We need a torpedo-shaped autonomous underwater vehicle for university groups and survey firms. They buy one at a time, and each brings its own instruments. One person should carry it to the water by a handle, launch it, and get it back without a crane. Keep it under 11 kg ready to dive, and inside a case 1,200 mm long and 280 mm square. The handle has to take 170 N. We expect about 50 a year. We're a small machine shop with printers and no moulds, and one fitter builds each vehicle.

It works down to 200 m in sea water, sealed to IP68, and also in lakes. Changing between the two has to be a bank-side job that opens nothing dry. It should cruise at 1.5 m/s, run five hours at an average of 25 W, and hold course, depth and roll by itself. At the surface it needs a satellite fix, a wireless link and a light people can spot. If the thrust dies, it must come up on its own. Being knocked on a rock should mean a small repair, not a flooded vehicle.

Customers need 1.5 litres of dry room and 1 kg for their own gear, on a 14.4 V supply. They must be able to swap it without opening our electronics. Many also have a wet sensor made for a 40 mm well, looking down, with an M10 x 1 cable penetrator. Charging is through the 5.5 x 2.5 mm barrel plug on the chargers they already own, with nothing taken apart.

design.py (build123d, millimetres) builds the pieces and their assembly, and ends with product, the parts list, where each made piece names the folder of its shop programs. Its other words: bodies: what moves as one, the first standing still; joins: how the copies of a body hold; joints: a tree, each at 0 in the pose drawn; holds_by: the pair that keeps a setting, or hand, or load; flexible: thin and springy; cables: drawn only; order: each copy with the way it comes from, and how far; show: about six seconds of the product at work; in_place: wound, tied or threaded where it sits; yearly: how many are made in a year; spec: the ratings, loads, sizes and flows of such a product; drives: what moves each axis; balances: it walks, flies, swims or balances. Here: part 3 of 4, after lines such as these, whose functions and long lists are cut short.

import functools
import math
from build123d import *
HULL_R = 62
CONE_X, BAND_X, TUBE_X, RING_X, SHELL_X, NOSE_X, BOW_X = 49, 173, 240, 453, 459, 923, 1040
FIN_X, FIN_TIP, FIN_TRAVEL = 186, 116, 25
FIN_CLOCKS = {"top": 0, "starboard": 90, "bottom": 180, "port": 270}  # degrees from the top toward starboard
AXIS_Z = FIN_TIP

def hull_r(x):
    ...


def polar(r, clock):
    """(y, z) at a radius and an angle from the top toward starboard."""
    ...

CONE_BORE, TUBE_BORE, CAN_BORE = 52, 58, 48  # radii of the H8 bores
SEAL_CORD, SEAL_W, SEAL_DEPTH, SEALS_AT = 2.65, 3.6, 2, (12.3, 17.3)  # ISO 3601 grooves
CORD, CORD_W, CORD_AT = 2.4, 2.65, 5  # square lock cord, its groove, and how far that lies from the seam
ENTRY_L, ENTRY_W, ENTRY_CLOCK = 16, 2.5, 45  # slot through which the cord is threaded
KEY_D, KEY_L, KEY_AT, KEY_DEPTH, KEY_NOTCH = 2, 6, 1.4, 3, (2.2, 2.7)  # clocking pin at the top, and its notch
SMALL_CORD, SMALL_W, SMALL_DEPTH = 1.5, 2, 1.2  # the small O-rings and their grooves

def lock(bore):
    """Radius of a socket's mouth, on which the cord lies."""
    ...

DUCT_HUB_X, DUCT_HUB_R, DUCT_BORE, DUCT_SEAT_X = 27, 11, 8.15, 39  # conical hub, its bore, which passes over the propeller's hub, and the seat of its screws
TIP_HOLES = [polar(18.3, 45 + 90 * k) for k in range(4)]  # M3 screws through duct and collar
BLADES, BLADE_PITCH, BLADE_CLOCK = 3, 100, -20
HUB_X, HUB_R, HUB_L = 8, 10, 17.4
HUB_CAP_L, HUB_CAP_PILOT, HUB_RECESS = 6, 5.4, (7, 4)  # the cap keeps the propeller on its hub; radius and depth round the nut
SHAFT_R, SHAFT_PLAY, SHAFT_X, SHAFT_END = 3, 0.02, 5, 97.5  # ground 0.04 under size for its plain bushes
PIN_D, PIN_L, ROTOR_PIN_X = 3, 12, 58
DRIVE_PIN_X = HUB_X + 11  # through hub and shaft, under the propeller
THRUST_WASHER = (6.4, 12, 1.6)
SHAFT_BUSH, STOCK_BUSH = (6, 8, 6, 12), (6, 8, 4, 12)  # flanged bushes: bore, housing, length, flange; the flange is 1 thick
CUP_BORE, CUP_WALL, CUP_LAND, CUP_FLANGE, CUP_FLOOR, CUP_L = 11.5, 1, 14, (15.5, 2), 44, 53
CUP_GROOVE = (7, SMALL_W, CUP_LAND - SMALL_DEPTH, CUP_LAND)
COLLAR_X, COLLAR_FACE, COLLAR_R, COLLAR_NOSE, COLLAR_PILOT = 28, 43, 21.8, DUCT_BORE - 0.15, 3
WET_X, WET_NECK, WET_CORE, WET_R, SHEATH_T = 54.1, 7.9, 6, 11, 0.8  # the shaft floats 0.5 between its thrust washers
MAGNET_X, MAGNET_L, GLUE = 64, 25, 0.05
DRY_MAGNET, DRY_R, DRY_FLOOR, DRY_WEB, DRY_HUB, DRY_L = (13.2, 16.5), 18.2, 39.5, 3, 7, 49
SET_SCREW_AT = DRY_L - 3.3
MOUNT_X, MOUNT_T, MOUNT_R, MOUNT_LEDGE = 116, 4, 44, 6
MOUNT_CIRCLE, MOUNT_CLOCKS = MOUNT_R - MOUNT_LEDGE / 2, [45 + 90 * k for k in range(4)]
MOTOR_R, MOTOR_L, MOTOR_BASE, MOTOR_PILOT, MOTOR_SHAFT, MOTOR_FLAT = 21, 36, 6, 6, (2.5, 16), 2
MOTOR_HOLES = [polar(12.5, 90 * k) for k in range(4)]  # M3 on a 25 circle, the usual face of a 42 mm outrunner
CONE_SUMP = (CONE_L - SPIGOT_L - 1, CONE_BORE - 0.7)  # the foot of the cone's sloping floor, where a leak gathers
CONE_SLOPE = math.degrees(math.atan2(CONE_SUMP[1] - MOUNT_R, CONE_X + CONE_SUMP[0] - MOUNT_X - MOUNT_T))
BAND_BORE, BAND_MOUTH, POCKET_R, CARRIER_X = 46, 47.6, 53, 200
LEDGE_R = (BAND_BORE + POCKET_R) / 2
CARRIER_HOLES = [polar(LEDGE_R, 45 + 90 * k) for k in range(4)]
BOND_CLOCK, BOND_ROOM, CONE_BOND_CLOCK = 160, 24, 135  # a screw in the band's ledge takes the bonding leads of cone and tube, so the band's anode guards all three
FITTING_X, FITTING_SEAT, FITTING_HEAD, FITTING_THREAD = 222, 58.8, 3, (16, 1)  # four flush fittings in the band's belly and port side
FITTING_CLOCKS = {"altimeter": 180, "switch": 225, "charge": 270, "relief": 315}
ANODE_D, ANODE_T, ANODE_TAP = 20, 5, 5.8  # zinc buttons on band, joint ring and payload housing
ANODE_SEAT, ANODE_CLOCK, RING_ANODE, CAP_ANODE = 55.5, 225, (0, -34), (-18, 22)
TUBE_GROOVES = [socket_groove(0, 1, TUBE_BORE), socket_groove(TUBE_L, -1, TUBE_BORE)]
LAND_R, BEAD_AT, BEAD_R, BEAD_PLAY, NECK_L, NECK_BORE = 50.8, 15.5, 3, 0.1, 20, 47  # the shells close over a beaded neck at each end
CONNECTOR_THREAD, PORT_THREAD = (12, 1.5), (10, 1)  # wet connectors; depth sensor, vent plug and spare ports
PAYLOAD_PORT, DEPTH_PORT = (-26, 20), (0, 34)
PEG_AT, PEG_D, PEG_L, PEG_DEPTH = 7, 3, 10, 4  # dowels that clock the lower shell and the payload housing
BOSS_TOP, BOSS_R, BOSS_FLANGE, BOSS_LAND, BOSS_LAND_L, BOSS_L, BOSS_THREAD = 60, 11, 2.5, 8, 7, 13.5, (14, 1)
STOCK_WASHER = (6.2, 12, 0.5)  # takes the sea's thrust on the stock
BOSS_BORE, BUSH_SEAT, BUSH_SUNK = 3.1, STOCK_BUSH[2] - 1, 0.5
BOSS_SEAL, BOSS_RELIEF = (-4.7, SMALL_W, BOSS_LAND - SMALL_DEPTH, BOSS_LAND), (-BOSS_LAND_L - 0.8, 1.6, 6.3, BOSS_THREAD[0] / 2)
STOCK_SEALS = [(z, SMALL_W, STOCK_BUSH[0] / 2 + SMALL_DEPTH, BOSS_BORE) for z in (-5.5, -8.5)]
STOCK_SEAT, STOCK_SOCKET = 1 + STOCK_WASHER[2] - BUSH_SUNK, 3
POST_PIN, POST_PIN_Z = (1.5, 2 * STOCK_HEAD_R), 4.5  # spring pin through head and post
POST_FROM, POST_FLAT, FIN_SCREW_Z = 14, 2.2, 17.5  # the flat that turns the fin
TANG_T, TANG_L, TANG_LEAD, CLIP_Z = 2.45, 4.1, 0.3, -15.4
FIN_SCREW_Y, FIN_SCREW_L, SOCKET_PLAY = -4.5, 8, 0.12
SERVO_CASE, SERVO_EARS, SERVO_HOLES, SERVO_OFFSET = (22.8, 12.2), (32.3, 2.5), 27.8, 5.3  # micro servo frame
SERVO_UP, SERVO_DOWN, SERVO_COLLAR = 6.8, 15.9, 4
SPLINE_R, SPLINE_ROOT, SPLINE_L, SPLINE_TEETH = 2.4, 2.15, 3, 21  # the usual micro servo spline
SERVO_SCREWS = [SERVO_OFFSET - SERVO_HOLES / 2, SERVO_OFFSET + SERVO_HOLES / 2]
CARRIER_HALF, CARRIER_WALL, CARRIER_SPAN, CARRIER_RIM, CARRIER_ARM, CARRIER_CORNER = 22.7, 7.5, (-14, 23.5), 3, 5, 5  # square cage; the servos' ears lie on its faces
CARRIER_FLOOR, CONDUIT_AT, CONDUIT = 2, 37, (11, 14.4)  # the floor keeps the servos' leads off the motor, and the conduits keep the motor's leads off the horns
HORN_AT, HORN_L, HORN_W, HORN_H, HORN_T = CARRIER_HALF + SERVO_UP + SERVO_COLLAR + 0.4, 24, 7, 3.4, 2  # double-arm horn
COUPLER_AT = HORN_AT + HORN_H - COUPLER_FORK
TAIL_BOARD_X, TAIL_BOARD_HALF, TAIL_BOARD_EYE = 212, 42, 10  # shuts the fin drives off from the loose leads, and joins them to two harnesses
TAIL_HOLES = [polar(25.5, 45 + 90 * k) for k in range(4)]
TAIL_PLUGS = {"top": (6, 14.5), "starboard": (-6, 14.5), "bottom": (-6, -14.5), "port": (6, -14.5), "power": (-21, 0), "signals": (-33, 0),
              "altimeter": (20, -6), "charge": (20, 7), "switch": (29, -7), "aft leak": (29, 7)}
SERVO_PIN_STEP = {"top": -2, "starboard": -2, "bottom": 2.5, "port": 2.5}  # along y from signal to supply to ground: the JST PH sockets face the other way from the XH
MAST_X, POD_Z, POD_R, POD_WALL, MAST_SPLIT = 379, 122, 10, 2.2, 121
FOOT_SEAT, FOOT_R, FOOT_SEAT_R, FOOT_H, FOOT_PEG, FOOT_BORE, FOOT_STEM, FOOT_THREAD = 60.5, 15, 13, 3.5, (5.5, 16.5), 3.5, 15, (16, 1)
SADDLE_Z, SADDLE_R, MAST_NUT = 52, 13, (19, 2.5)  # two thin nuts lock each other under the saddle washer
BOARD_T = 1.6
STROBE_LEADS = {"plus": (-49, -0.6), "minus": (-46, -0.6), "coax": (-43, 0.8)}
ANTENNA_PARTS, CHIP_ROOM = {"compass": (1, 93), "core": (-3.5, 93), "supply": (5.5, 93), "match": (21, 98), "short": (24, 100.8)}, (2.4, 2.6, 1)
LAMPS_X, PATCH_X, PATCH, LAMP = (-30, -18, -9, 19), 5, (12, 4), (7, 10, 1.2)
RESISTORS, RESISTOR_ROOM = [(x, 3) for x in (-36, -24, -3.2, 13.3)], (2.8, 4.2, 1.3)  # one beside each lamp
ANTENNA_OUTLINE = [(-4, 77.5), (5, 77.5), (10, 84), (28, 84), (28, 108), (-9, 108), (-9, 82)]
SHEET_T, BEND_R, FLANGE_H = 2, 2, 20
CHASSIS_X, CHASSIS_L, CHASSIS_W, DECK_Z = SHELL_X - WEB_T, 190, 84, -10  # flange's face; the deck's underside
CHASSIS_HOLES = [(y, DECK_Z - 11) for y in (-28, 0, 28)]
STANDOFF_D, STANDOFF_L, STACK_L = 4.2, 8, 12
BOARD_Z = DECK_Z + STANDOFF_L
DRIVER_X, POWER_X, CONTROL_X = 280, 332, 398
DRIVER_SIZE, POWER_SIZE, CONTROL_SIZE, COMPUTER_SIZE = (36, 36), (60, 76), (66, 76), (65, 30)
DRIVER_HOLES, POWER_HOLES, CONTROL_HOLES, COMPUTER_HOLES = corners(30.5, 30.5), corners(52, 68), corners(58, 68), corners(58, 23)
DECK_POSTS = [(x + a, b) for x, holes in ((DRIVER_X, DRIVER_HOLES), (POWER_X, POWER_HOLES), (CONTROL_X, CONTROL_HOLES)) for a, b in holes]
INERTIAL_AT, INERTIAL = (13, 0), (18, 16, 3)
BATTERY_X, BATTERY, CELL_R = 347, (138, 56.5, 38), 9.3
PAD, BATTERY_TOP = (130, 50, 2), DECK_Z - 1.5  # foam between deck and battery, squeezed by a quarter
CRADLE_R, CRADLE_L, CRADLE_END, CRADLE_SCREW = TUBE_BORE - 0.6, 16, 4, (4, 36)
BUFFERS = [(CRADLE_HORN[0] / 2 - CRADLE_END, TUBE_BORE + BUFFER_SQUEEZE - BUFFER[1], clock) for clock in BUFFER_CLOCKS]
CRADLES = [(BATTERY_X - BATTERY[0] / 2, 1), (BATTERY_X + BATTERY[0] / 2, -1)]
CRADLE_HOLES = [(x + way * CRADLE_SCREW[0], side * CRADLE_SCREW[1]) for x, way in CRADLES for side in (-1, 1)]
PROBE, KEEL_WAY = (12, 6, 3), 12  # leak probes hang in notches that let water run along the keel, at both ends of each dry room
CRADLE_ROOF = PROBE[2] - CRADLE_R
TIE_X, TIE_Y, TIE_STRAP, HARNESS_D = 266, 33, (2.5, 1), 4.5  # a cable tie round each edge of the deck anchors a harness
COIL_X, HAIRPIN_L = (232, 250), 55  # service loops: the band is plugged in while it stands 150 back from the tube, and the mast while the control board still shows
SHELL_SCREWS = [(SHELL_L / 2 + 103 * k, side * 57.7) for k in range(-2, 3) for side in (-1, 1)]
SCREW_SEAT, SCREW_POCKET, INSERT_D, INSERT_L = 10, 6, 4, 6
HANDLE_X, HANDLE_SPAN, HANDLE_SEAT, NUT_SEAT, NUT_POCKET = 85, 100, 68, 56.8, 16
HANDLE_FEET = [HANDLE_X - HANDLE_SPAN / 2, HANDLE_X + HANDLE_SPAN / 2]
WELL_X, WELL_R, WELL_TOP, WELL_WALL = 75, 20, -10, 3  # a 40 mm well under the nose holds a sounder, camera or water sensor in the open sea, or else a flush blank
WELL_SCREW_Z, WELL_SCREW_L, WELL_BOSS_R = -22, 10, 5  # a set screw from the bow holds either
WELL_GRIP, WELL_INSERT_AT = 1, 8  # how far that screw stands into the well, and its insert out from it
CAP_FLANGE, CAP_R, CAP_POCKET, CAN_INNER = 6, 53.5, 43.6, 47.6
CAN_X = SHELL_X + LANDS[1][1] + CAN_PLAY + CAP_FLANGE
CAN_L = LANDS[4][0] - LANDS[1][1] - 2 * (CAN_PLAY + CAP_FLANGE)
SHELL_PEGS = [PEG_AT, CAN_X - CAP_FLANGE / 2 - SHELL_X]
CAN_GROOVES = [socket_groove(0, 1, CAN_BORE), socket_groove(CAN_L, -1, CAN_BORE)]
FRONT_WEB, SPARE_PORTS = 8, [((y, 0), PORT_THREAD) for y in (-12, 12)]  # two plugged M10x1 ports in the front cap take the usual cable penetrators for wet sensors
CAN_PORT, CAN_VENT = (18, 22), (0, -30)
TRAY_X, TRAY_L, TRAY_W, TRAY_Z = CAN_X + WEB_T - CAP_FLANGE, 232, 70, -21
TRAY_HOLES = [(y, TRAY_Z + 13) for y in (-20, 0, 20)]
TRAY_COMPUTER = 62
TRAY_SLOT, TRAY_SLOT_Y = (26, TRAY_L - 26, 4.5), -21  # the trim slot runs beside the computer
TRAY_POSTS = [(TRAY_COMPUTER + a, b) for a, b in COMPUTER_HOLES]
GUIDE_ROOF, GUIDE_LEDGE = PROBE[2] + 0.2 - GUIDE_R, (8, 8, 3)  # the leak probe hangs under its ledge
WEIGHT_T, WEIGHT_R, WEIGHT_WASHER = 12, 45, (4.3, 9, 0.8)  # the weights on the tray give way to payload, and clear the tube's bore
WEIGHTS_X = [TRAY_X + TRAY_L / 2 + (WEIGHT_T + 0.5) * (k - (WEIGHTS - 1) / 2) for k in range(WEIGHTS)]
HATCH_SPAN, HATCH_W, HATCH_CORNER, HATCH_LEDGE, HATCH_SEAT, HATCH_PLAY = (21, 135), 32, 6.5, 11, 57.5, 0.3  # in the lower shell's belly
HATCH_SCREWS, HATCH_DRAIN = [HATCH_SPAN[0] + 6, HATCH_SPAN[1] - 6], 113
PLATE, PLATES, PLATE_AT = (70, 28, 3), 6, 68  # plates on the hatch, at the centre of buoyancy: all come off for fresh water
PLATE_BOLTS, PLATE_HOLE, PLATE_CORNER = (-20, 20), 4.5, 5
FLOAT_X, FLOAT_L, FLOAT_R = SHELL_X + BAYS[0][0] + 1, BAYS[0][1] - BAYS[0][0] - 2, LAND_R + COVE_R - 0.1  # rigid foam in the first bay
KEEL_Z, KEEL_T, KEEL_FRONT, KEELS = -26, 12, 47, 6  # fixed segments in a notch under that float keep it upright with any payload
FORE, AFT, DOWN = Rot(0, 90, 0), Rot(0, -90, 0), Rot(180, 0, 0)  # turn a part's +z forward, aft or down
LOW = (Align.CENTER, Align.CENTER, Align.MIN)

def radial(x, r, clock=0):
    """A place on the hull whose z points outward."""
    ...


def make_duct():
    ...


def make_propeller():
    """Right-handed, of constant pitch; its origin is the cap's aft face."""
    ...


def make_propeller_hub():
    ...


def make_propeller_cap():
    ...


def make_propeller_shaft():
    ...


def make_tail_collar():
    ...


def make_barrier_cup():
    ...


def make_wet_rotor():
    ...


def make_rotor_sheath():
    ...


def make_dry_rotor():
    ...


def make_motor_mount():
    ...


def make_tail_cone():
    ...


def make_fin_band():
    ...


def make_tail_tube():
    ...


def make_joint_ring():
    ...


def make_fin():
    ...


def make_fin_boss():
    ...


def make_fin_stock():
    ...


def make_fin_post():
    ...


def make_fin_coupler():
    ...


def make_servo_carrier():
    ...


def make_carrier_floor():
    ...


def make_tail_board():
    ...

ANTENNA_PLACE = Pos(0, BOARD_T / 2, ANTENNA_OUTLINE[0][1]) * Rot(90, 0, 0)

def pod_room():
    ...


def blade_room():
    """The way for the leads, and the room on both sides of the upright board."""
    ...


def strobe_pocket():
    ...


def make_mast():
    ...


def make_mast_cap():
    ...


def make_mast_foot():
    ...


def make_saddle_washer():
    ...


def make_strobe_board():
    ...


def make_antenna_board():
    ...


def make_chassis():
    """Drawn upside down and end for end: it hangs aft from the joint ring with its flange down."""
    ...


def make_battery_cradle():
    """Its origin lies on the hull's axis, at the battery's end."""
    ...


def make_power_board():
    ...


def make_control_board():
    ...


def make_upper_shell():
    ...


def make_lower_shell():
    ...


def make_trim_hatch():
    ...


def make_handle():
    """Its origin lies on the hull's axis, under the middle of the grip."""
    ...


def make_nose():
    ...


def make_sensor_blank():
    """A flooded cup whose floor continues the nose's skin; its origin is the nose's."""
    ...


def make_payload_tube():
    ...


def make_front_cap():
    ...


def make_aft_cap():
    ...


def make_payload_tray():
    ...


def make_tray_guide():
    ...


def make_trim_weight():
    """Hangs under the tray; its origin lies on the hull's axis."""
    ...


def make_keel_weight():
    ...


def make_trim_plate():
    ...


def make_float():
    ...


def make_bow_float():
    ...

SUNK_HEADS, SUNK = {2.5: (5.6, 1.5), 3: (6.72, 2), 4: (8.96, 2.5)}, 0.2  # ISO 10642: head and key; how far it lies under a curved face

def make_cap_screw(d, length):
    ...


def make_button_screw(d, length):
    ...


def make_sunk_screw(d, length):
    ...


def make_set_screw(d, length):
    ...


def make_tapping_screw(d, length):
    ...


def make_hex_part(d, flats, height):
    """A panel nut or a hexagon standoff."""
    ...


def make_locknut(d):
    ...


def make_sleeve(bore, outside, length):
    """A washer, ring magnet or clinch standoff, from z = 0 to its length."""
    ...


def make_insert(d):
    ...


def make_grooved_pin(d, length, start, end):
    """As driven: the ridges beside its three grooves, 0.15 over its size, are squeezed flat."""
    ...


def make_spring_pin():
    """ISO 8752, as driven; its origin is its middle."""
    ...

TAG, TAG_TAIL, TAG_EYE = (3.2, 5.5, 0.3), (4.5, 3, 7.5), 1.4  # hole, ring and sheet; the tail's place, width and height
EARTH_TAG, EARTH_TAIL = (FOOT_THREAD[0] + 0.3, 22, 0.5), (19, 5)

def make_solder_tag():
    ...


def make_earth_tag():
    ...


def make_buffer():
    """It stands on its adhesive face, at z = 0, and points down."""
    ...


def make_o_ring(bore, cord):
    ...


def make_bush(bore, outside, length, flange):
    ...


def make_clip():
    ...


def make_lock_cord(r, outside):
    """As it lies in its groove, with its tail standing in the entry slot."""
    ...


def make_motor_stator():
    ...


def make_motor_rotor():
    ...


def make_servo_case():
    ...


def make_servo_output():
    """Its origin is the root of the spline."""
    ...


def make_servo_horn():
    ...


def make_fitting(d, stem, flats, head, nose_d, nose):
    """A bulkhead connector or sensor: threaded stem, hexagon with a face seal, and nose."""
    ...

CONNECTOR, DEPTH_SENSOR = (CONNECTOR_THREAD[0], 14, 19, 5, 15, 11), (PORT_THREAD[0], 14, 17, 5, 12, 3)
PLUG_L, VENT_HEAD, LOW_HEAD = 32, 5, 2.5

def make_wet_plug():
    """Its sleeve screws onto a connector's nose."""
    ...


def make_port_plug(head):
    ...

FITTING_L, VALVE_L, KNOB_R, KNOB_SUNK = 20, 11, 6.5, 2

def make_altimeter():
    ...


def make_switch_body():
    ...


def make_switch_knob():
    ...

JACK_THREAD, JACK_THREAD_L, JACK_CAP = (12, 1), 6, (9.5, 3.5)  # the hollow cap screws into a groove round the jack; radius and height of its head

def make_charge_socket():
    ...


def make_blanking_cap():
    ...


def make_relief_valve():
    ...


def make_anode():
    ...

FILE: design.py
@functools.cache
def make_cable_tie():
    """Drawn tight through a hole in the deck, round its edge and over a harness; its origin is the deck's underside at that hole."""
    width, t = TIE_STRAP
    span, high = CHASSIS_W / 2 - TIE_Y, SHEET_T + HARNESS_D
    with BuildPart() as tie:
        with BuildSketch(Plane.YZ):
            with Locations((span / 2, high / 2)):
                RectangleRounded(span + 2 * t, high + 2 * t, t)
                Rectangle(span, high, mode=Mode.SUBTRACT)
        extrude(amount=width / 2, both=True)
        with Locations((0, span / 2, high)):
            Box(4.5, 4.5, 3.5, align=LOW)
    return tie.part


def make_leak_probe():
    with BuildPart() as probe:
        Box(*PROBE, align=LOW)
    return probe.part


def make_battery():
    """Twelve 18650 cells, three wide, two high and two long, in a shrink sleeve."""
    with BuildPart() as pack:
        with BuildSketch(Plane.YZ):
            RectangleRounded(BATTERY[1], BATTERY[2], CELL_R)
        extrude(amount=BATTERY[0] / 2, both=True)
    return pack.part


def make_battery_pad():
    with BuildPart() as pad:
        Box(*PAD, align=LOW)
    return pad.part


def make_potting():
    """Clear resin, poured through the foot under vacuum: it fills every room in the mast and seals the leads' stripped ends."""
    with BuildPart() as resin:
        add(blade_room())
        add(strobe_pocket())
        add(pod_room())
        with Locations((0, 0, FOOT_SEAT)):
            add(make_mast_foot(), mode=Mode.SUBTRACT)
            with Locations((0, 0, -FOOT_STEM)):
                Cylinder(FOOT_BORE - GLUE, FOOT_STEM + FOOT_PEG[1], align=LOW)
        with Locations((0, 0, MAST_SPLIT - BOARD_T)):
            add(make_strobe_board(), mode=Mode.SUBTRACT)
        with Locations(ANTENNA_PLACE):
            add(make_antenna_board(), mode=Mode.SUBTRACT)
            with Locations(*[(x, z - ANTENNA_OUTLINE[0][1], BOARD_T) for x, z in ANTENNA_PARTS.values()]):
                Box(*CHIP_ROOM, align=LOW, mode=Mode.SUBTRACT)
        with Locations(*[(x, y, MAST_SPLIT) for x, y in RESISTORS]):
            Box(*RESISTOR_ROOM, align=LOW, mode=Mode.SUBTRACT)
        with Locations(*[(x, 0, MAST_SPLIT) for x in LAMPS_X]):
            add(make_strobe_lamp(), mode=Mode.SUBTRACT)
        with Locations((PATCH_X, 0, MAST_SPLIT)):
            add(make_patch_antenna(), mode=Mode.SUBTRACT)
    return resin.part


def make_motor_driver():
    with BuildPart() as driver:
        with BuildSketch():
            RectangleRounded(*DRIVER_SIZE, 2)
            with Locations(*DRIVER_HOLES):
                Circle(1.6, mode=Mode.SUBTRACT)
        extrude(amount=BOARD_T)
        with Locations((0, 0, BOARD_T)):
            Box(22, 22, 3, align=LOW)
            with GridLocations(1, 4, 1, 6):
                Box(22, 2, 9, align=LOW)
            with Locations((-15, 0), (15, 0), Pos(0, -15) * Rot(0, 0, 90)):
                Box(5, 20, 6, align=LOW)
    return driver.part


def make_computer():
    with BuildPart() as computer:
        with BuildSketch():
            RectangleRounded(*COMPUTER_SIZE, 3)
            with Locations(*COMPUTER_HOLES):
                Circle(1.35, mode=Mode.SUBTRACT)
        extrude(amount=BOARD_T)
        with Locations((0, 0, BOARD_T)):
            Box(14, 14, 2, align=LOW)
            with Locations((-18, 0)):
                Box(12, 14, 2.5, align=LOW)
            with Locations((19, -10), (19, 10)):
                Box(10, 5, 5, align=LOW)
    return computer.part


def make_inertial_unit():
    with BuildPart() as unit:
        Box(*INERTIAL, align=LOW)
    return unit.part


def make_strobe_lamp():
    with BuildPart() as lamp:
        Box(*LAMP, align=LOW)
        with Locations((0, 0, LAMP[2])):
            Sphere(2.8, arc_size1=0, align=LOW)
    return lamp.part


def make_patch_antenna():
    with BuildPart() as patch:
        with BuildSketch():
            RectangleRounded(PATCH[0], PATCH[0], 1)
        extrude(amount=PATCH[1])
        Cylinder(1, PATCH[1] + 0.5, align=LOW)
    return patch.part


# ---- Places
def at(x, y=0, z=0):
    return Pos(x, y, AXIS_Z + z)


WEB_FACE, CAN_FACE, CAN_END = SHELL_X, CAN_X - CAP_FLANGE, CAN_X + CAN_L
ROTOR = at(0) * Rot(BLADE_CLOCK, 0, 0)
SERVOS = [at(0) * radial(FIN_X, CARRIER_HALF, clock) for clock in FIN_CLOCKS.values()]
BOSSES = [at(0) * radial(FIN_X, BOSS_TOP, clock) for clock in FIN_CLOCKS.values()]
FITTINGS = {name: at(0) * radial(FITTING_X, FITTING_SEAT, clock) for name, clock in FITTING_CLOCKS.items()}
CONNECTORS = [at(WEB_FACE, *PAYLOAD_PORT) * FORE, at(CAN_FACE, *CAN_PORT) * AFT]
SMALL_PORTS = [at(WEB_FACE, *DEPTH_PORT) * FORE, at(CAN_FACE, *CAN_VENT) * AFT, *[at(CAN_END + CAP_FLANGE, *place) * FORE for place, _ in SPARE_PORTS]]
JACK = FITTINGS["charge"] * Pos(0, 0, FITTING_HEAD)
ANODES = [at(0) * radial(FIN_X, ANODE_SEAT, ANODE_CLOCK), at(WEB_FACE, *RING_ANODE) * FORE, at(CAN_FACE, *CAP_ANODE) * AFT]
# Probes and tags are placed from the hull's axis. Probes: in the cone's sump, under both cradles, in the aft cap and under the tray's guide
PROBES = [Pos(CONE_X + CONE_SUMP[0], 0, -CONE_SUMP[1]) * Rot(0, CONE_SLOPE, 0) * Pos(-1 - PROBE[0] / 2, 0, 0.1),
          *[Pos(x + way * (CRADLE_L / 2 - CRADLE_END), 0, CRADLE_ROOF) * DOWN for x, way in CRADLES],
          Pos(CAN_X + 14, 0, 0.1 - CAP_POCKET), Pos(TRAY_X + TRAY_L + PROBE[0] / 2 - GUIDE_LEDGE[0], 0, GUIDE_ROOF) * DOWN]
TAGS = [radial(MOUNT_X + MOUNT_T, MOUNT_CIRCLE, CONE_BOND_CLOCK) * FORE, *[radial(CARRIER_X + k * TAG[2], LEDGE_R, BOND_CLOCK) * FORE * Rot(0, 0, turn) for k, turn in enumerate((90, -90))]]
WELL_SCREW = at(NOSE_X + WELL_X + WELL_R, 0, WELL_SCREW_Z) * FORE
BOLTS_X = [SHELL_X + PLATE_AT + x for x in PLATE_BOLTS]
MATED, SEATED = Pos(0, 0, CONNECTOR[3] + 1), Pos(0, 0, SMALL_CORD / 2 - 0.15)
BOARD_TOP, TRAY_BOARD_Z = BOARD_Z + BOARD_T, TRAY_Z + STANDOFF_L
STACK_Z, TAIL_FACE = BOARD_TOP + STACK_L, TAIL_BOARD_X + BOARD_T

if __name__ == "__main__":
    fin, stock, coupler, boss, cradle, weight = make_fin(), make_fin_stock(), make_fin_coupler(), make_fin_boss(), make_battery_cradle(), make_trim_weight()
    servo, output, horn, clip, computer, lamp = make_servo_case(), make_servo_output(), make_servo_horn(), make_clip(), make_computer(), make_strobe_lamp()
    keel, plate, probe, wet_plug = make_keel_weight(), make_trim_plate(), make_leak_probe(), make_wet_plug()
    post, spring_pin, tag, buffer = make_fin_post(), make_spring_pin(), make_solder_tag(), make_buffer()
    assembly = Compound(children=[
        at(TUBE_X) * make_tail_tube(),  # Tail tube-1
        at(BAND_X) * make_fin_band(),  # Fin band-1
        at(CONE_X) * make_tail_cone(),  # Tail cone-1
        at(RING_X) * make_joint_ring(),  # Joint ring-1
        *[at(x + way * a) * FORE * make_o_ring(2 * (TUBE_BORE - SEAL_DEPTH), SEAL_CORD) for x, way in ((TUBE_X, 1), (RING_X, -1)) for a in SEALS_AT],  # Tube O-ring
        *[at(BAND_X - a) * FORE * make_o_ring(2 * (CONE_BORE - SEAL_DEPTH), SEAL_CORD) for a in SEALS_AT],  # Cone O-ring
        *[at(TUBE_X + groove[0]) * Rot(ENTRY_CLOCK, 0, 0) * make_lock_cord(lock(TUBE_BORE), HULL_R) for groove in TUBE_GROOVES],  # Tube lock cord
        at(BAND_X - CORD_AT) * Rot(ENTRY_CLOCK, 0, 0) * make_lock_cord(lock(CONE_BORE), hull_r(BAND_X - CORD_AT)),  # Cone lock cord-1
        *[at(x, 0, lock(r) - KEY_DEPTH) * make_grooved_pin(KEY_D, KEY_L, 0, KEY_L / 2) for x, r in ((BAND_X - KEY_AT, CONE_BORE), (TUBE_X + KEY_AT, TUBE_BORE), (RING_X - KEY_AT, TUBE_BORE))],  # Clocking pin
        at(0) * make_duct(),  # Duct-1
        *[at(DUCT_SEAT_X, y, z) * AFT * make_cap_screw(3, 16) for y, z in TIP_HOLES],  # Duct screw
        at(COLLAR_X) * make_tail_collar(),  # Tail collar-1
        at(CONE_X) * make_barrier_cup(),  # Barrier cup-1
        at(CONE_X + CUP_GROOVE[0]) * FORE * make_o_ring(25.5, SMALL_CORD),  # Cup O-ring-1
        *[at(x) * AFT * make_bush(*SHAFT_BUSH) for x in (COLLAR_X, CONE_X + CUP_FLOOR)],  # Shaft bush
        *[at(x) * FORE * make_sleeve(*THRUST_WASHER) for x in (HUB_X + HUB_L, WET_X - THRUST_WASHER[2])],  # Thrust washer
        ROTOR * Pos(SHAFT_X, 0, 0) * make_propeller_shaft(),  # Propeller shaft-1
        ROTOR * Pos(HUB_X, 0, 0) * make_propeller(),  # Propeller-1
        ROTOR * Pos(HUB_X, 0, 0) * make_propeller_hub(),  # Propeller hub-1
        ROTOR * Pos(HUB_X, 0, 0) * make_propeller_cap(),  # Propeller cap-1
        ROTOR * Pos(HUB_X + HUB_RECESS[1], 0, 0) * AFT * make_locknut(5),  # Propeller nut-1
        *[ROTOR * radial(x, -PIN_L / 2, 90) * make_grooved_pin(PIN_D, PIN_L, PIN_L / 3, 2 * PIN_L / 3) for x in (DRIVE_PIN_X, ROTOR_PIN_X)],  # Drive pin
        ROTOR * Pos(WET_X, 0, 0) * make_wet_rotor(),  # Wet rotor-1
        ROTOR * Pos(WET_X + WET_NECK, 0, 0) * make_rotor_sheath(),  # Rotor sheath-1
        at(MAGNET_X) * FORE * make_sleeve(2 * WET_CORE + GLUE, 2 * (WET_R - SHEATH_T - GLUE), MAGNET_L),  # Inner magnet-1
        at(MAGNET_X) * FORE * make_sleeve(2 * DRY_MAGNET[0], 2 * DRY_MAGNET[1], MAGNET_L),  # Outer magnet-1
        at(MAGNET_X) * make_dry_rotor(),  # Dry rotor-1
        at(MAGNET_X + SET_SCREW_AT, 0, MOTOR_FLAT + 5) * make_set_screw(3, 5),  # Set screw-1
        at(MOUNT_X) * make_motor_mount(),  # Motor mount-1
        at(MOUNT_X + MOUNT_T) * make_motor_stator(),  # Motor stator-1
        at(MOUNT_X + MOUNT_T) * make_motor_rotor(),  # Motor rotor-1
        *[at(MOUNT_X, y, z) * AFT * make_button_screw(3, 8) for y, z in MOTOR_HOLES],  # Motor screw
        *[at(0) * radial(MOUNT_X + MOUNT_T + TAG[2] * (clock == CONE_BOND_CLOCK), MOUNT_CIRCLE, clock) * FORE * make_cap_screw(3, 10) for clock in MOUNT_CLOCKS],  # Mount screw
        *[at(0) * place * tag for place in TAGS],  # Solder tag
        at(0) * TAGS[-1] * Pos(0, 0, TAG[2]) * make_cap_screw(3, 6),  # Bonding screw-1
        at(FIN_X) * make_servo_carrier(),  # Servo carrier-1
        at(FIN_X) * make_carrier_floor(),  # Carrier floor-1
        *[at(CARRIER_X + CARRIER_RIM, y, z) * FORE * make_cap_screw(3, 10) for y, z in CARRIER_HOLES],  # Carrier screw
        *[place * servo for place in SERVOS],  # Servo case
        *[place * Pos(0, 0, SERVO_UP + SERVO_COLLAR) * output for place in SERVOS],  # Servo output
        *[place * Pos(x, 0, SERVO_EARS[1]) * make_tapping_screw(2.2, 9.5) for place in SERVOS for x in SERVO_SCREWS],  # Servo screw
        *[place * Pos(0, 0, HORN_AT - CARRIER_HALF) * horn for place in SERVOS],  # Servo horn
        *[place * Pos(0, 0, HORN_AT + HORN_H - CARRIER_HALF) * make_button_screw(2.5, 5) for place in SERVOS],  # Horn screw
        *[place * Pos(0, 0, COUPLER_AT - CARRIER_HALF) * coupler for place in SERVOS],  # Fin coupler
        at(TAIL_BOARD_X) * Plane.YZ.location * make_tail_board(),  # Tail board-1
        *[at(TAIL_FACE, y, z) * FORE * make_tapping_screw(2.9, 9.5) for y, z in TAIL_HOLES],  # Tail board screw
        *[place * boss for place in BOSSES],  # Fin boss
        *[place * Pos(0, 0, BOSS_SEAL[0]) * make_o_ring(13.5, SMALL_CORD) for place in BOSSES],  # Boss O-ring
        *[place * Pos(0, 0, seal[0]) * make_o_ring(STOCK_BUSH[0], SMALL_CORD) for place in BOSSES for seal in STOCK_SEALS],  # Stock O-ring
        *[place * end * make_bush(*STOCK_BUSH) for place in BOSSES for end in (Pos(0, 0, -BUSH_SUNK), Pos(0, 0, -BOSS_L) * DOWN)],  # Stock bush
        *[place * Pos(0, 0, STOCK_SEAT) * DOWN * make_sleeve(*STOCK_WASHER) for place in BOSSES],  # Stock washer
        *[place * stock for place in BOSSES],  # Fin stock
        *[place * post for place in BOSSES],  # Fin post
        *[place * Pos(0, 0, POST_PIN_Z) * FORE * spring_pin for place in BOSSES],  # Post pin
        *[place * Pos(0, 0, CLIP_Z) * clip for place in BOSSES],  # Stock clip
        BOSSES[0] * fin,  # Top fin-1
        *[place * fin for place in BOSSES[1::2]],  # Side fin
        BOSSES[2] * fin,  # Bottom fin-1
        *[place * Pos(0, FIN_SCREW_Y, FIN_SCREW_Z) * Rot(90, 0, 0) * make_sunk_screw(2.5, FIN_SCREW_L) for place in BOSSES],  # Fin screw
        FITTINGS["altimeter"] * make_altimeter(),  # Altimeter-1
        FITTINGS["switch"] * make_switch_body(),  # Switch body-1
        FITTINGS["switch"] * Pos(0, 0, FITTING_HEAD) * make_switch_knob(),  # Switch knob-1
        FITTINGS["charge"] * make_charge_socket(),  # Charge socket-1
        FITTINGS["relief"] * make_relief_valve(),  # Relief valve-1
        *[place * SEATED * make_o_ring(17, SMALL_CORD) for place in FITTINGS.values()],  # Fitting O-ring
        *[place * make_anode() for place in ANODES],  # Anode
        *[place * Pos(0, 0, ANODE_T) * make_sunk_screw(3, 10) for place in ANODES],  # Anode screw
        *[at(0) * place * probe for place in PROBES],  # Leak probe
        at(MAST_X) * make_mast(),  # Mast-1
        at(MAST_X) * make_mast_cap(),  # Mast cap-1
        at(MAST_X, 0, FOOT_SEAT) * make_mast_foot(),  # Mast foot-1
        at(MAST_X) * make_potting(),  # Mast potting-1
        at(MAST_X, 0, FOOT_SEAT) * SEATED * make_o_ring(19, SMALL_CORD),  # Mast O-ring-1
        at(MAST_X, 0, SADDLE_Z) * make_saddle_washer(),  # Saddle washer-1
        at(MAST_X, 0, SADDLE_Z - EARTH_TAG[2]) * make_earth_tag(),  # Earth tag-1
        *[at(MAST_X, 0, SADDLE_Z - EARTH_TAG[2] - k * MAST_NUT[1]) * DOWN * make_hex_part(FOOT_THREAD[0], *MAST_NUT) for k in range(2)],  # Mast nut
        at(MAST_X, 0, MAST_SPLIT - BOARD_T) * make_strobe_board(),  # Strobe board-1
        *[at(MAST_X + x, 0, MAST_SPLIT) * lamp for x in LAMPS_X],  # Strobe lamp
        at(MAST_X + PATCH_X, 0, MAST_SPLIT) * make_patch_antenna(),  # Satellite antenna-1
        at(MAST_X) * ANTENNA_PLACE * make_antenna_board(),  # Antenna board-1
        *[place * make_fitting(*CONNECTOR) for place in CONNECTORS],  # Wet connector
        *[place * SEATED * make_o_ring(13, SMALL_CORD) for place in (*CONNECTORS, JACK)],  # Connector O-ring
        *[place * MATED * wet_plug for place in CONNECTORS],  # Wet plug
        SMALL_PORTS[0] * make_fitting(*DEPTH_SENSOR),  # Depth sensor-1
        SMALL_PORTS[1] * make_port_plug(VENT_HEAD),  # Vent plug-1
        *[place * make_port_plug(LOW_HEAD) for place in SMALL_PORTS[2:]],  # Port plug
        JACK * make_blanking_cap(),  # Blanking cap-1
        *[place * SEATED * make_o_ring(11, SMALL_CORD) for place in SMALL_PORTS],  # Port O-ring
        at(CHASSIS_X, 0, DECK_Z + SHEET_T) * Rot(0, 180, 0) * make_chassis(),  # Chassis-1
        *[at(CHASSIS_X - SHEET_T, y, z) * AFT * make_cap_screw(3, 8) for y, z in CHASSIS_HOLES],  # Flange screw
        *[at(x, y, DECK_Z) * make_sleeve(3, STANDOFF_D, STANDOFF_L) for x, y in DECK_POSTS],  # Deck standoff
        *[at(TIE_X, 0, DECK_Z) * Rot(0, 0, turn) * Pos(0, TIE_Y, 0) * make_cable_tie() for turn in (0, 180)],  # Cable tie
        at(BATTERY_X, 0, DECK_Z - PAD[2]) * make_battery_pad(),  # Battery pad-1
        at(BATTERY_X, 0, BATTERY_TOP - BATTERY[2] / 2) * make_battery(),  # Battery-1
        *[at(x) * Rot(0, 0, 90 - 90 * way) * cradle for x, way in CRADLES],  # Battery cradle
        *[at(x) * Rot(0, 0, 90 - 90 * way) * radial(*seat) * DOWN * buffer for x, way in CRADLES for seat in BUFFERS],  # Cradle buffer
        *[at(x, y, DECK_Z + SHEET_T) * make_tapping_screw(2.9, 9.5) for x, y in CRADLE_HOLES],  # Cradle screw
        at(DRIVER_X, 0, BOARD_Z) * make_motor_driver(),  # Motor controller-1
        at(POWER_X, 0, BOARD_Z) * make_power_board(),  # Power board-1
        at(CONTROL_X, 0, BOARD_Z) * make_control_board(),  # Control board-1
        *[at(x, y, BOARD_TOP) * make_button_screw(3, 8) for x, y in DECK_POSTS],  # Board screw
        at(CONTROL_X + INERTIAL_AT[0], INERTIAL_AT[1], BOARD_TOP) * make_inertial_unit(),  # Inertial unit-1
        *[at(CONTROL_X + x, y, BOARD_TOP) * make_hex_part(2.5, 5, STACK_L) for x, y in COMPUTER_HOLES],  # Stack standoff
        *[at(CONTROL_X + x, y, BOARD_Z) * DOWN * make_button_screw(2.5, 6) for x, y in COMPUTER_HOLES],  # Computer screw
        *[at(CONTROL_X + x, y, STACK_Z + BOARD_T) * make_button_screw(2.5, 6) for x, y in COMPUTER_HOLES],  # Computer screw
        at(CONTROL_X, 0, STACK_Z) * computer,  # Computer-1
        at(SHELL_X) * make_lower_shell(),  # Lower shell-1
        at(SHELL_X) * make_upper_shell(),  # Upper shell-1
        *[at(SHELL_X + x, 0, PEG_DEPTH - r) * DOWN * make_grooved_pin(PEG_D, PEG_L, 0, PEG_L / 2) for x, r in zip(SHELL_PEGS, (LAND_R, CAP_R))],  # Shell dowel
        *[at(SHELL_X + x, y) * make_insert(3) for x, y in SHELL_SCREWS],  # Shell insert
        *[at(SHELL_X + x, y, SCREW_SEAT) * make_cap_screw(3, 16) for x, y in SHELL_SCREWS],  # Shell screw
        at(SHELL_X) * make_trim_hatch(),  # Trim hatch-1
        *[at(SHELL_X + x, 0, -HATCH_SEAT) * DOWN * make_insert(3) for x in HATCH_SCREWS],  # Hatch insert
        *[at(SHELL_X + x, 0, SUNK - HULL_R) * DOWN * make_sunk_screw(3, 10) for x in HATCH_SCREWS],  # Hatch screw
        *[at(SHELL_X + PLATE_AT, 0, k * PLATE[2] - HATCH_SEAT) * plate for k in range(PLATES)],  # Trim plate
        *[at(x, 0, SUNK - HULL_R) * DOWN * make_sunk_screw(4, 30) for x in BOLTS_X],  # Plate screw
        *[at(x, 0, PLATES * PLATE[2] - HATCH_SEAT) * make_locknut(4) for x in BOLTS_X],  # Plate nut

        at(SHELL_X + HANDLE_X) * make_handle(),  # Handle-1
        *[at(SHELL_X + x, 0, HANDLE_SEAT) * make_cap_screw(5, 20) for x in HANDLE_FEET],  # Handle screw
        *[at(SHELL_X + x, 0, NUT_SEAT) * DOWN * make_sleeve(5.3, 10, 1) for x in HANDLE_FEET],  # Handle washer
        *[at(SHELL_X + x, 0, NUT_SEAT - 1) * DOWN * make_locknut(5) for x in HANDLE_FEET],  # Handle nut
        at(NOSE_X) * make_nose(),  # Nose-1
        at(NOSE_X) * make_sensor_blank(),  # Sensor blank-1
        WELL_SCREW * Pos(0, 0, WELL_INSERT_AT) * make_insert(4),  # Well insert-1
        WELL_SCREW * Pos(0, 0, WELL_SCREW_L - WELL_GRIP) * make_set_screw(4, WELL_SCREW_L),  # Well screw-1
        at(NOSE_X) * make_bow_float(),  # Bow float-1
        *[at(NOSE_X + KEEL_FRONT - (k + 1) * KEEL_T) * keel for k in range(KEELS)],  # Keel weight
        at(FLOAT_X) * make_float(),  # Float-1
        at(CAN_X) * make_payload_tube(),  # Payload tube-1
        at(CAN_X) * make_aft_cap(),  # Aft cap-1
        at(CAN_END) * Rot(0, 0, 180) * make_front_cap(),  # Front cap-1
        *[at(x + way * a) * FORE * make_o_ring(2 * (CAN_BORE - SEAL_DEPTH), SEAL_CORD) for x, way in ((CAN_X, 1), (CAN_END, -1)) for a in SEALS_AT],  # Cap O-ring
        *[at(CAN_X + groove[0]) * Rot(ENTRY_CLOCK, 0, 0) * make_lock_cord(lock(CAN_BORE), CAP_R) for groove in CAN_GROOVES],  # Cap lock cord
        at(TRAY_X, 0, TRAY_Z) * make_payload_tray(),  # Payload tray-1
        *[at(TRAY_X + SHEET_T, y, z) * FORE * make_cap_screw(3, 8) for y, z in TRAY_HOLES],  # Flange screw
        at(TRAY_X + TRAY_L) * make_tray_guide(),  # Tray guide-1
        *[at(TRAY_X + TRAY_L - SHEET_T, y, z) * AFT * make_tapping_screw(2.9, 9.5) for y, z in TRAY_HOLES],  # Guide screw
        *[at(TRAY_X + x, y, TRAY_Z) * make_sleeve(2.5, STANDOFF_D, STANDOFF_L) for x, y in TRAY_POSTS],  # Tray standoff
        at(TRAY_X + TRAY_COMPUTER, 0, TRAY_BOARD_Z) * computer,  # Computer-2
        *[at(TRAY_X + x, y, TRAY_BOARD_Z + BOARD_T) * make_button_screw(2.5, 6) for x, y in TRAY_POSTS],  # Computer screw
        *[at(x) * weight for x in WEIGHTS_X],  # Trim weight
        *[at(x, TRAY_SLOT_Y, TRAY_Z + SHEET_T) * make_sleeve(*WEIGHT_WASHER) for x in WEIGHTS_X],  # Weight washer
        *[at(x, TRAY_SLOT_Y, TRAY_Z + SHEET_T + WEIGHT_WASHER[2]) * make_cap_screw(4, 10) for x in WEIGHTS_X],  # Weight screw
    ])


# ---- The product
def copies(name, first, last=None):
    """Name-1 to Name-first, or Name-first to Name-last."""
    return [f"{name}-{k}" for k in (range(first, last + 1) if last else range(1, first + 1))]


def made(name, material, finish, **more):
    return {name: {"folder": name.lower().replace(" ", "_"), "material": material, "finish": finish, **more}}


def thread(male, size, start, end):
    return {"male": male, "d": size[0], "pitch": size[1], "from": start, "to": end}


def unit(what, material, finish, grams, *threads):
    return {"bought": what, "material": material, "finish": finish, "grams": grams, **({"threads": list(threads)} if threads else {})}


def stainless(what):
    return {"bought": what, "material": "stainless steel 316", "finish": "stainless steel"}


def o_ring(size):
    return {"bought": f"ORING {size}", "material": "rubber NBR", "finish": "black rubber"}


def fitting(what, grams, *threads):
    return unit(what, "aluminium", "black anodised", grams, thread(True, FITTING_THREAD, (0, 0, 0), (0, 0, -8)), *threads)


def lock_cord(bore):
    return {"bought": f"nylon lock cord 2.4 square, cut for a {2 * lock(bore):g} bore", "material": "PA6", "finish": "white plastic", "flexible": True}


def put(names, way=None, travel=40):
    return {"put": [names] if isinstance(names, str) else names, **({"from": list(way), "travel": travel} if way else {})}


def group(name, *steps):
    return {"group": name, "steps": list(steps)}


def threaded(name):
    return {"put": [name], "in_place": "threaded"}


def cable(d, colour, *points):
    """A lead along straight runs between points (x, y, height over the axis), with round bends."""
    points = [Vector(x, y, AXIS_Z + z) for x, y, z in points]
    runs = [b - a for a, b in zip(points, points[1:])]
    through = [(points[0], runs[0])]
    for k, (corner, before, after) in enumerate(zip(points[1:], runs, runs[1:])):
        room = min(before.length * (0.9 if k == 0 else 0.48), after.length * (0.9 if k == len(runs) - 2 else 0.48))
        back = min(max(4.5 * d * math.tan(math.radians(before.get_angle(after)) / 2), 3), room)
        through += [(corner - before.normalized() * back, before), (corner + after.normalized() * back, after)]
    through.append((points[-1], runs[-1]))
    return {"d": d, "finish": f"{colour} rubber", "through": [["hull", list(p), list(way.normalized())] for p, way in through]}


def down_to(board_x, plug, height, aside=0):
    """The last two points of a lead that comes down into a board's socket."""
    return (board_x + plug[0] + aside, plug[1], height), (board_x + plug[0] + aside, plug[1], BOARD_TOP)


def back_to(name, x, aside=0):
    """The last two points of a lead that comes aft into a socket of the tail board."""
    y, z = TAIL_PLUGS[name]
    return (x, y + aside, z), (TAIL_FACE, y + aside, z)


def coil(r, start, end, step=45):
    """A loose turn between tail board and chassis, from one clock angle to another."""
    n = round(abs(end - start) / step)
    return [(COIL_X[0] + (COIL_X[1] - COIL_X[0]) * k / n, *polar(r, start + (end - start) * k / n)) for k in range(n + 1)]


def hairpin(x, y, height, across):
    """A loose loop aft from under the mast."""
    return (x, y, height), (x - HAIRPIN_L, y, height), (x - HAIRPIN_L, across, height)


def servo_lead(name, corner):
    """Three cores: aft out of the servo, forward through a corner of the carrier and the tail board's eye, and back into their socket."""
    cores = []
    for k, colour in enumerate(("orange", "red", "brown"), -1):
        y, z = [a + b for a, b in zip(polar(CARRIER_HALF - SERVO_DOWN + 4, FIN_CLOCKS[name]), polar(1.1 * k, FIN_CLOCKS[name] + 90))]
        cores.append(cable(1, colour, (FIN_X + SERVO_OFFSET - SERVO_CASE[0] / 2, y, z), (174.5 - 1.1 * k, y, z), *[(x, *polar(15 - 1.1 * k, corner)) for x in (174.5 - 1.1 * k, 203)],
                           *[(x, *polar(6 - 1.1 * k, corner)) for x in (211, 227 + 1.1 * k)], *back_to(name, 227 + 1.1 * k, SERVO_PIN_STEP[name] * k)))
    return cores


def motor_lead(d, colour, start, end, r, y):
    base = MOUNT_X + MOUNT_T + MOTOR_BASE / 2
    return cable(d, colour, (base, *polar(MOTOR_R, start)), *[(x, *polar(CONDUIT_AT, start)) for x in (base, TAIL_FACE + 8)], *coil(r, start, end)[1:],
                 (DRIVER_X - 15, y, 34), (DRIVER_X - 15, y, BOARD_TOP + 6))


def fitting_lead(d, colour, name, lift=0):
    points = [*[(FITTING_X, *polar(FITTING_SEAT - FITTING_L - a, FITTING_CLOCKS[name])) for a in (0, 5)], *back_to(name, FITTING_X + 5)]
    return cable(d, colour, *[(x, y, z + lift) for x, y, z in points])


def harness(colour, name, side, r, turn, step, *onward):
    """From the tail board round its service loop, under a tie on the deck's edge, and up to a board."""
    y, z = side * (TIE_Y + CHASSIS_W / 2) / 2, DECK_Z + SHEET_T + HARNESS_D / 2
    return cable(HARNESS_D, colour, *back_to(name, COIL_X[0])[::-1], *coil(r, 90, 90 + turn, step)[1:-1], (TIE_X - 19, y, z), (TIE_X + 12, y, z), (TIE_X + 40, y, 26), *onward)


def points_on(place, *points):
    """Points given on a probe or a tag, from the hull's axis."""
    return [tuple((place * Pos(*point)).position) for point in points]


def off_tag(k, run):
    """The first two points of a lead that leaves a solder tag along its tail."""
    return points_on(TAGS[k], *[(TAG_TAIL[0], 0, TAG_TAIL[2] + a) for a in (0, run)])


def off_probe(k, way):
    """The first two points of a lead that leaves a probe's end (1 or -1), or its top (0)."""
    return points_on(PROBES[k], *[(way * (PROBE[0] / 2 + a), 0, PROBE[2] / 2) if way else (0, 0, PROBE[2] + a) for a in (0, 7)])


def mast_lead(d, colour, name, shift, height, across, *inside):
    """From the strobe board down the blade and through the foot."""
    x, y = STROBE_LEADS[name]
    return cable(d, colour, (MAST_X + x, y, MAST_SPLIT - BOARD_T), (MAST_X + x, y, 109 + shift), (MAST_X - 35 + shift, y, 95 + shift), (MAST_X - 1 + shift, y, 74 + shift),
                 *hairpin(MAST_X - 1 + shift, y, height, across), *inside)


def board_lead(d, colour, pad, way, height, across, *inside):
    """From pads on the upright board, along its face and through the foot."""
    x, y = MAST_X + pad[0], -(BOARD_T + d) / 2
    return cable(d, colour, (x, y, pad[1]), (x, y, 78), (MAST_X + way[0], way[1], 72), *hairpin(MAST_X + way[0], way[1], height, across), *inside)


X, BACK, UP, UNDER = (1, 0, 0), (-1, 0, 0), (0, 0, 1), (0, 0, -1)
PORTWAY = {name: (0, *polar(1, clock)) for name, clock in FITTING_CLOCKS.items()}
OUTWARD = [(0, *polar(1, clock)) for clock in FIN_CLOCKS.values()]
ACROSS = [(0, *polar(1, clock + 90)) for clock in FIN_CLOCKS.values()]
ALONG_PIN = (0, *polar(1, BLADE_CLOCK + 90))
FINS = ["Top fin-1", "Side fin-1", "Bottom fin-1", "Side fin-2"]
ALUMINIUM, SHEET, STAINLESS, ACETAL = "aluminium 6061-T6", "aluminium 5052-H32", "stainless steel 316", "acetal (POM)"
YELLOW, BLUE, BLACK = "#f7d708 paint", "#1f6ba0 plastic", "black plastic"
MOTOR = "brushless outrunner motor 42 x 36, 300 KV, Hall sensors, 14.4 V 100 W, 0.2 N m"
SERVO = "hobby servo micro 19 g, digital, metal gears, 6 V 1 A, 0.35 N m"
SWITCH = "through-hull rotary switch M16x1, on-off with detents, sealed to 30 bar, 50 V 1 A"
BUSH = "pps with solid lubricant, an underwater grade that takes up under 0.1 % of water"
STEM_END = WEB_FACE - CONNECTOR[1]
COMPUTER_TOP = STACK_Z + BOARD_T

product = {
    "name": "Bluefin autonomous underwater vehicle",
    "yearly": 50,
    "pieces": {
        **made("Tail tube", ALUMINIUM, YELLOW),
        **made("Fin band", ALUMINIUM, YELLOW, threads=[thread(False, BOSS_THREAD, (FIN_X - BAND_X, *polar(BOSS_TOP - BOSS_LAND_L - 0.3, c)), (FIN_X - BAND_X, *polar(BAND_BORE, c))) for c in FIN_CLOCKS.values()]),
        **made("Tail cone", ALUMINIUM, YELLOW),
        **made("Joint ring", ALUMINIUM, "black anodised"),
        **made("Duct", "PA12", BLUE),
        **made("Tail collar", ACETAL, BLACK),
        **made("Barrier cup", "titanium grade 2", "titanium"),
        **made("Propeller shaft", STAINLESS, "stainless steel"),
        **made("Propeller", "PA12", "#b5a78f plastic"),
        **made("Propeller hub", STAINLESS, "stainless steel"),
        **made("Propeller cap", STAINLESS, "stainless steel"),
        **made("Wet rotor", STAINLESS, "stainless steel"),
        **made("Rotor sheath", STAINLESS, "stainless steel"),
        **made("Dry rotor", "free-cutting steel 11SMnPb30", "nickel"),
        **made("Motor mount", ALUMINIUM, "aluminium"),
        **made("Servo carrier", "PA12", "white plastic"),
        **made("Carrier floor", "PA12", "white plastic"),
        **made("Fin coupler", ACETAL, "white plastic"),
        **made("Fin boss", ACETAL, BLACK, threads=[thread(True, BOSS_THREAD, (0, 0, -BOSS_L), (0, 0, -BOSS_LAND_L - BOSS_RELIEF[1]))]),
        **made("Fin stock", "titanium grade 2", "titanium"),
        **made("Fin post", "phenolic laminate", "#6b4a2b plastic"),
        **made("Top fin", "PA12", "#e8190a plastic", folder="fin"),
        **made("Side fin", "PA12", BLUE, folder="fin"),
        **made("Bottom fin", "PA12", "#0d2f26 plastic", folder="fin"),
        **made("Mast", "resin", "clear"),
        **made("Mast cap", "resin", "clear"),
        **made("Mast foot", ALUMINIUM, "black anodised"),
        **made("Saddle washer", ALUMINIUM, "aluminium"),
        **made("Strobe board", "FR4", BLACK),
        **made("Antenna board", "FR4", BLACK),
        **made("Chassis", SHEET, "aluminium"),
        **made("Battery cradle", "PA12", "white plastic"),
        **made("Power board", "FR4", "green plastic"),
        **made("Control board", "FR4", "green plastic"),
        **made("Tail board", "FR4", "green plastic"),
        **made("Lower shell", "ABS", YELLOW),
        **made("Upper shell", "ABS", YELLOW),
        **made("Trim hatch", "PA12", YELLOW),
        **made("Handle", "PA12", BLACK),
        **made("Nose", "PA12", YELLOW),
        **made("Sensor blank", "PA12", YELLOW),
        **made("Payload tube", ALUMINIUM, "black anodised"),
        **made("Aft cap", ALUMINIUM, "black anodised"),
        **made("Front cap", ALUMINIUM, "black anodised"),
        **made("Payload tray", SHEET, "aluminium"),
        **made("Tray guide", "PA12", "white plastic"),
        **made("Trim weight", "brass C360", "brass"),
        **made("Trim plate", STAINLESS, "stainless steel"),
        **made("Keel weight", STAINLESS, "stainless steel"),
        # The foam is a rigid closed-cell buoyancy grade (PMI, 0.15 g/cm3) that crushes at over 4 MPa, twice the working pressure; epoxy paint seals its cut cells
        **made("Float", "foam", "#d9c9a0 paint"),
        **made("Bow float", "foam", "#d9c9a0 paint"),
        "Motor stator": unit(MOTOR, "copper on silicon steel", "black anodised", 115, *[thread(False, (3, 0.5), (0, y, z), (5, y, z)) for y, z in MOTOR_HOLES]),
        "Motor rotor": unit(MOTOR, "steel", "grey anodised", 65),
        # The coupling slips at about 0.9 N m, over four times the motor's rated torque and twice its peak, and leaves under 2 W in the cup's wall
        "Inner magnet": unit("bonded neodymium ring magnet 20.3 x 12 x 25, 8 poles, Halbach", "neodymium", "black paint", 31),
        "Outer magnet": unit("bonded neodymium ring magnet 33 x 26.4 x 25, 8 poles, radial", "neodymium", "black paint", 46),
        "Servo case": unit(SERVO, "pa6, glass-filled", BLACK, 18),
        "Servo output": unit(SERVO, "steel", "steel", 0.5, thread(False, (2.5, 0.45), (0, 0, SPLINE_L), (0, 0, -1.8))),
        "Servo horn": unit("servo horn, double arm 24 x 7, spline 4.8 with 21 teeth, aluminium", "aluminium", "red anodised", 0.9),
        "Shaft bush": unit("flanged plain bush 6 x 8 x 6, flange 12, plastic, for use under water", BUSH, "dark grey plastic", 0.4),
        "Stock bush": unit("flanged plain bush 6 x 8 x 4, flange 12, plastic, for use under water", BUSH, "dark grey plastic", 0.3),
        "Stock washer": unit("ptfe washer 6.2 x 12 x 0.5, carbon-filled", "ptfe", BLACK, 0.09),
        "Thrust washer": unit("ptfe washer 6.4 x 12 x 1.6, carbon-filled", "ptfe", BLACK, 0.27),
        "Battery": unit("lithium-ion battery pack 4S3P 18650, 14.4 V 10.5 Ah, 20 A, with thermistor lead, and protection board that cuts off over 45 C in charge and 60 C in use", "lithium-ion cells", "blue plastic", 640),
        "Battery pad": unit("self-adhesive foam tape 50 x 2, 130 long", "foam", "black rubber", 1.5),
        "Mast potting": unit("potting compound, clear epoxy, 17 ml", "epoxy resin", "clear", 19),
        "Motor controller": unit("sensored brushless motor controller 12 to 25 V 20 A, 36 x 36", "FR4", "dark grey plastic", 22),
        "Computer": unit("single-board Linux computer 65 x 30, 5 V 2 W, with Wi-Fi on a U.FL socket, USB and a 3.3 V serial port", "FR4", "green plastic", 14),
        "Inertial unit": unit("inertial module, 6 axes, I2C, 3.3 V", "FR4", "red plastic", 2),
        "Strobe lamp": unit("power LED 7 x 10, white, 3 V 350 mA", "ceramic", "#ece79a plastic", 0.3),
        "Satellite antenna": unit("ceramic patch antenna 12 x 12 x 4, 1575 MHz", "ceramic", "#a8733f plastic", 3),
        "Depth sensor": unit("depth sensor 30 bar, M10x1, I2C, 3.3 V", "aluminium", "black anodised", 8, thread(True, PORT_THREAD, (0, 0, 0), (0, 0, -DEPTH_SENSOR[1]))),
        "Altimeter": fitting("echo-sounder altimeter 500 kHz, M16x1, 3.3 V serial port, 5 V 0.5 W", 14),
        "Switch body": fitting(SWITCH, 10),
        "Switch knob": unit(SWITCH, "aluminium", "red anodised", 2),
        "Charge socket": fitting("bulkhead socket 5.5 x 2.5, M16x1, potted to 30 bar, 24 V 5 A", 9, thread(False, JACK_THREAD, (0, 0, FITTING_HEAD), (0, 0, FITTING_HEAD - JACK_THREAD_L))),
        "Relief valve": fitting("pressure relief valve M16x1, opens outward at 0.7 bar, holds 30 bar, takes a vacuum test adapter", 8),
        "Anode": unit("zinc button anode 20 x 5, countersunk for M3", "zinc", "zinc steel", 10),
        "Cable tie": {**unit("cable tie 2.5 x 100, nylon, 80 N", "pa66", BLACK, 0.3), "flexible": True},
        "Leak probe": unit("leak probe, adhesive sponge tip 12 x 6", "plastic", "white plastic", 0.3),
        "Wet connector": unit("underwater bulkhead connector M12x1.5, 8 contacts, 300 V 5 A", "aluminium", "black anodised", 13, thread(True, CONNECTOR_THREAD, (0, 0, 0), (0, 0, -CONNECTOR[1])),
                              thread(True, (CONNECTOR[4], 1), (0, 0, CONNECTOR[3]), (0, 0, CONNECTOR[3] + CONNECTOR[5]))),
        "Wet plug": unit("underwater cable plug with locking sleeve, 8 contacts, 300 V 5 A", "plastic", BLACK, 12, thread(False, (CONNECTOR[4], 1), (0, 0, 0), (0, 0, CONNECTOR[5] - 1))),
        "Blanking cap": unit("pressure cap M12x1 for the bulkhead socket, hollow, hexagon socket 5", "aluminium", "black anodised", 3, thread(True, JACK_THREAD, (0, 0, 0), (0, 0, 0.5 - JACK_THREAD_L))),
        "Port plug": unit("blanking plug M10x1, low head, hexagon socket 5", "aluminium", "black anodised", 3, thread(True, PORT_THREAD, (0, 0, 0), (0, 0, -9))),
        "Vent plug": unit("vacuum test plug M10x1, hexagon socket 5", "aluminium", "black anodised", 4.5, thread(True, PORT_THREAD, (0, 0, 0), (0, 0, -9))),
        "Mast nut": unit("thin panel nut M16x1, hexagon 19, 2.5 thick, brass", "brass", "nickel", 2.6, thread(False, FOOT_THREAD, (0, 0, 0), (0, 0, MAST_NUT[1]))),
        "Stack standoff": unit("hexagon standoff M2.5 x 12, female-female, 5 across flats, brass", "brass", "brass", 1.8, thread(False, (2.5, 0.45), (0, 0, 0), (0, 0, STACK_L / 2)),
                               thread(False, (2.5, 0.45), (0, 0, STACK_L), (0, 0, STACK_L / 2))),
        "Tube O-ring": o_ring("112x2.65"), "Cone O-ring": o_ring("100x2.65"), "Cap O-ring": o_ring("90x2.65"), "Cup O-ring": o_ring("25.5x1.5"), "Mast O-ring": o_ring("19x1.5"),
        "Fitting O-ring": o_ring("17x1.5"), "Boss O-ring": o_ring("13.5x1.5"), "Connector O-ring": o_ring("13x1.5"), "Port O-ring": o_ring("11x1.5"), "Stock O-ring": o_ring("6x1.5"),
        "Tube lock cord": lock_cord(TUBE_BORE), "Cone lock cord": lock_cord(CONE_BORE), "Cap lock cord": lock_cord(CAN_BORE),
        "Clocking pin": unit("grooved pin 2 x 6, half-length grooves, stainless, DIN 1474", STAINLESS, "stainless steel", 0.15),
        "Shell dowel": unit("grooved pin 3 x 10, half-length grooves, stainless, DIN 1474", STAINLESS, "stainless steel", 0.55),
        "Drive pin": unit("grooved pin 3 x 12, centre grooves, stainless, ISO 8742", STAINLESS, "stainless steel", 0.66),
        "Post pin": {**unit("slotted spring pin ISO 8752 1.5 x 8, heavy duty, stainless", "stainless spring steel 301", "stainless steel", 0.07), "flexible": True},
        "Solder tag": unit("solder tag M3, tail bent up 90 deg", "brass, tinned", "tinned", 0.1),
        "Earth tag": unit("earth tag for an M16 gland, 0.5 thick, with solder eye", "brass, tinned", "tinned", 0.9),
        "Stock clip": stainless("DIN6799 4"), "Cradle buffer": {"bought": "FOOT 8x3"},
        # Screws that go into tapped metal are set with a medium thread-locker, and steel and titanium that sit in wet aluminium are bedded in an insulating paste,
        # but for the screws of anodes and tags. The anodising is masked under the anodes, the tags, the motor mount and the saddle washer, and in the tapped holes
        "Duct screw": stainless("ISO4762 M3x16"), "Shell screw": stainless("ISO4762 M3x16"), "Mount screw": stainless("ISO4762 M3x10"), "Carrier screw": stainless("ISO4762 M3x10"),
        "Flange screw": stainless("ISO4762 M3x8"), "Weight screw": stainless("ISO4762 M4x10"), "Handle screw": stainless("ISO4762 M5x20"), "Fin screw": stainless("ISO10642 M2.5x8"),
        "Motor screw": stainless("ISO7380 M3x8"), "Board screw": stainless("ISO7380 M3x8"), "Computer screw": stainless("ISO7380 M2.5x6"), "Set screw": stainless("ISO4026 M3x5"),
        "Servo screw": stainless("TAPPING 2.2x9.5"), "Cradle screw": stainless("TAPPING 2.9x9.5"), "Tail board screw": stainless("TAPPING 2.9x9.5"), "Guide screw": stainless("TAPPING 2.9x9.5"),
        "Horn screw": stainless("ISO7380 M2.5x5"), "Anode screw": stainless("ISO10642 M3x10"), "Hatch screw": stainless("ISO10642 M3x10"),
        "Plate screw": stainless("ISO10642 M4x30"), "Plate nut": stainless("ISO10511 M4"),
        "Bonding screw": stainless("ISO4762 M3x6"), "Well screw": stainless("ISO4026 M4x10"), "Well insert": {"bought": "INSERT M4x6"},
        "Propeller nut": stainless("ISO7040 M5"), "Handle nut": stainless("ISO7040 M5"), "Handle washer": stainless("ISO7089 M5"), "Weight washer": stainless("ISO7089 M4"),
        "Shell insert": {"bought": "INSERT M3x6"}, "Hatch insert": {"bought": "INSERT M3x6"}, "Deck standoff": {"bought": "STANDOFF M3x8"}, "Tray standoff": {"bought": "STANDOFF M2.5x8"},
    },
    "bodies": {
        "hull": ["Tail tube-1"],
        "propeller": ["Propeller-1", "Propeller hub-1", "Propeller cap-1", "Propeller nut-1", "Propeller shaft-1", "Drive pin-1", "Drive pin-2", "Wet rotor-1", "Rotor sheath-1", "Inner magnet-1",
                      "Outer magnet-1", "Dry rotor-1", "Set screw-1", "Motor rotor-1"],
        **{f"{name} fin": [FINS[k], *[f"{piece}-{k + 1}" for piece in ("Fin stock", "Fin post", "Post pin", "Fin screw", "Stock clip", "Fin coupler", "Servo horn", "Horn screw", "Servo output")]]
           for k, name in enumerate(FIN_CLOCKS)},
        "switch": ["Switch knob-1"],
    },
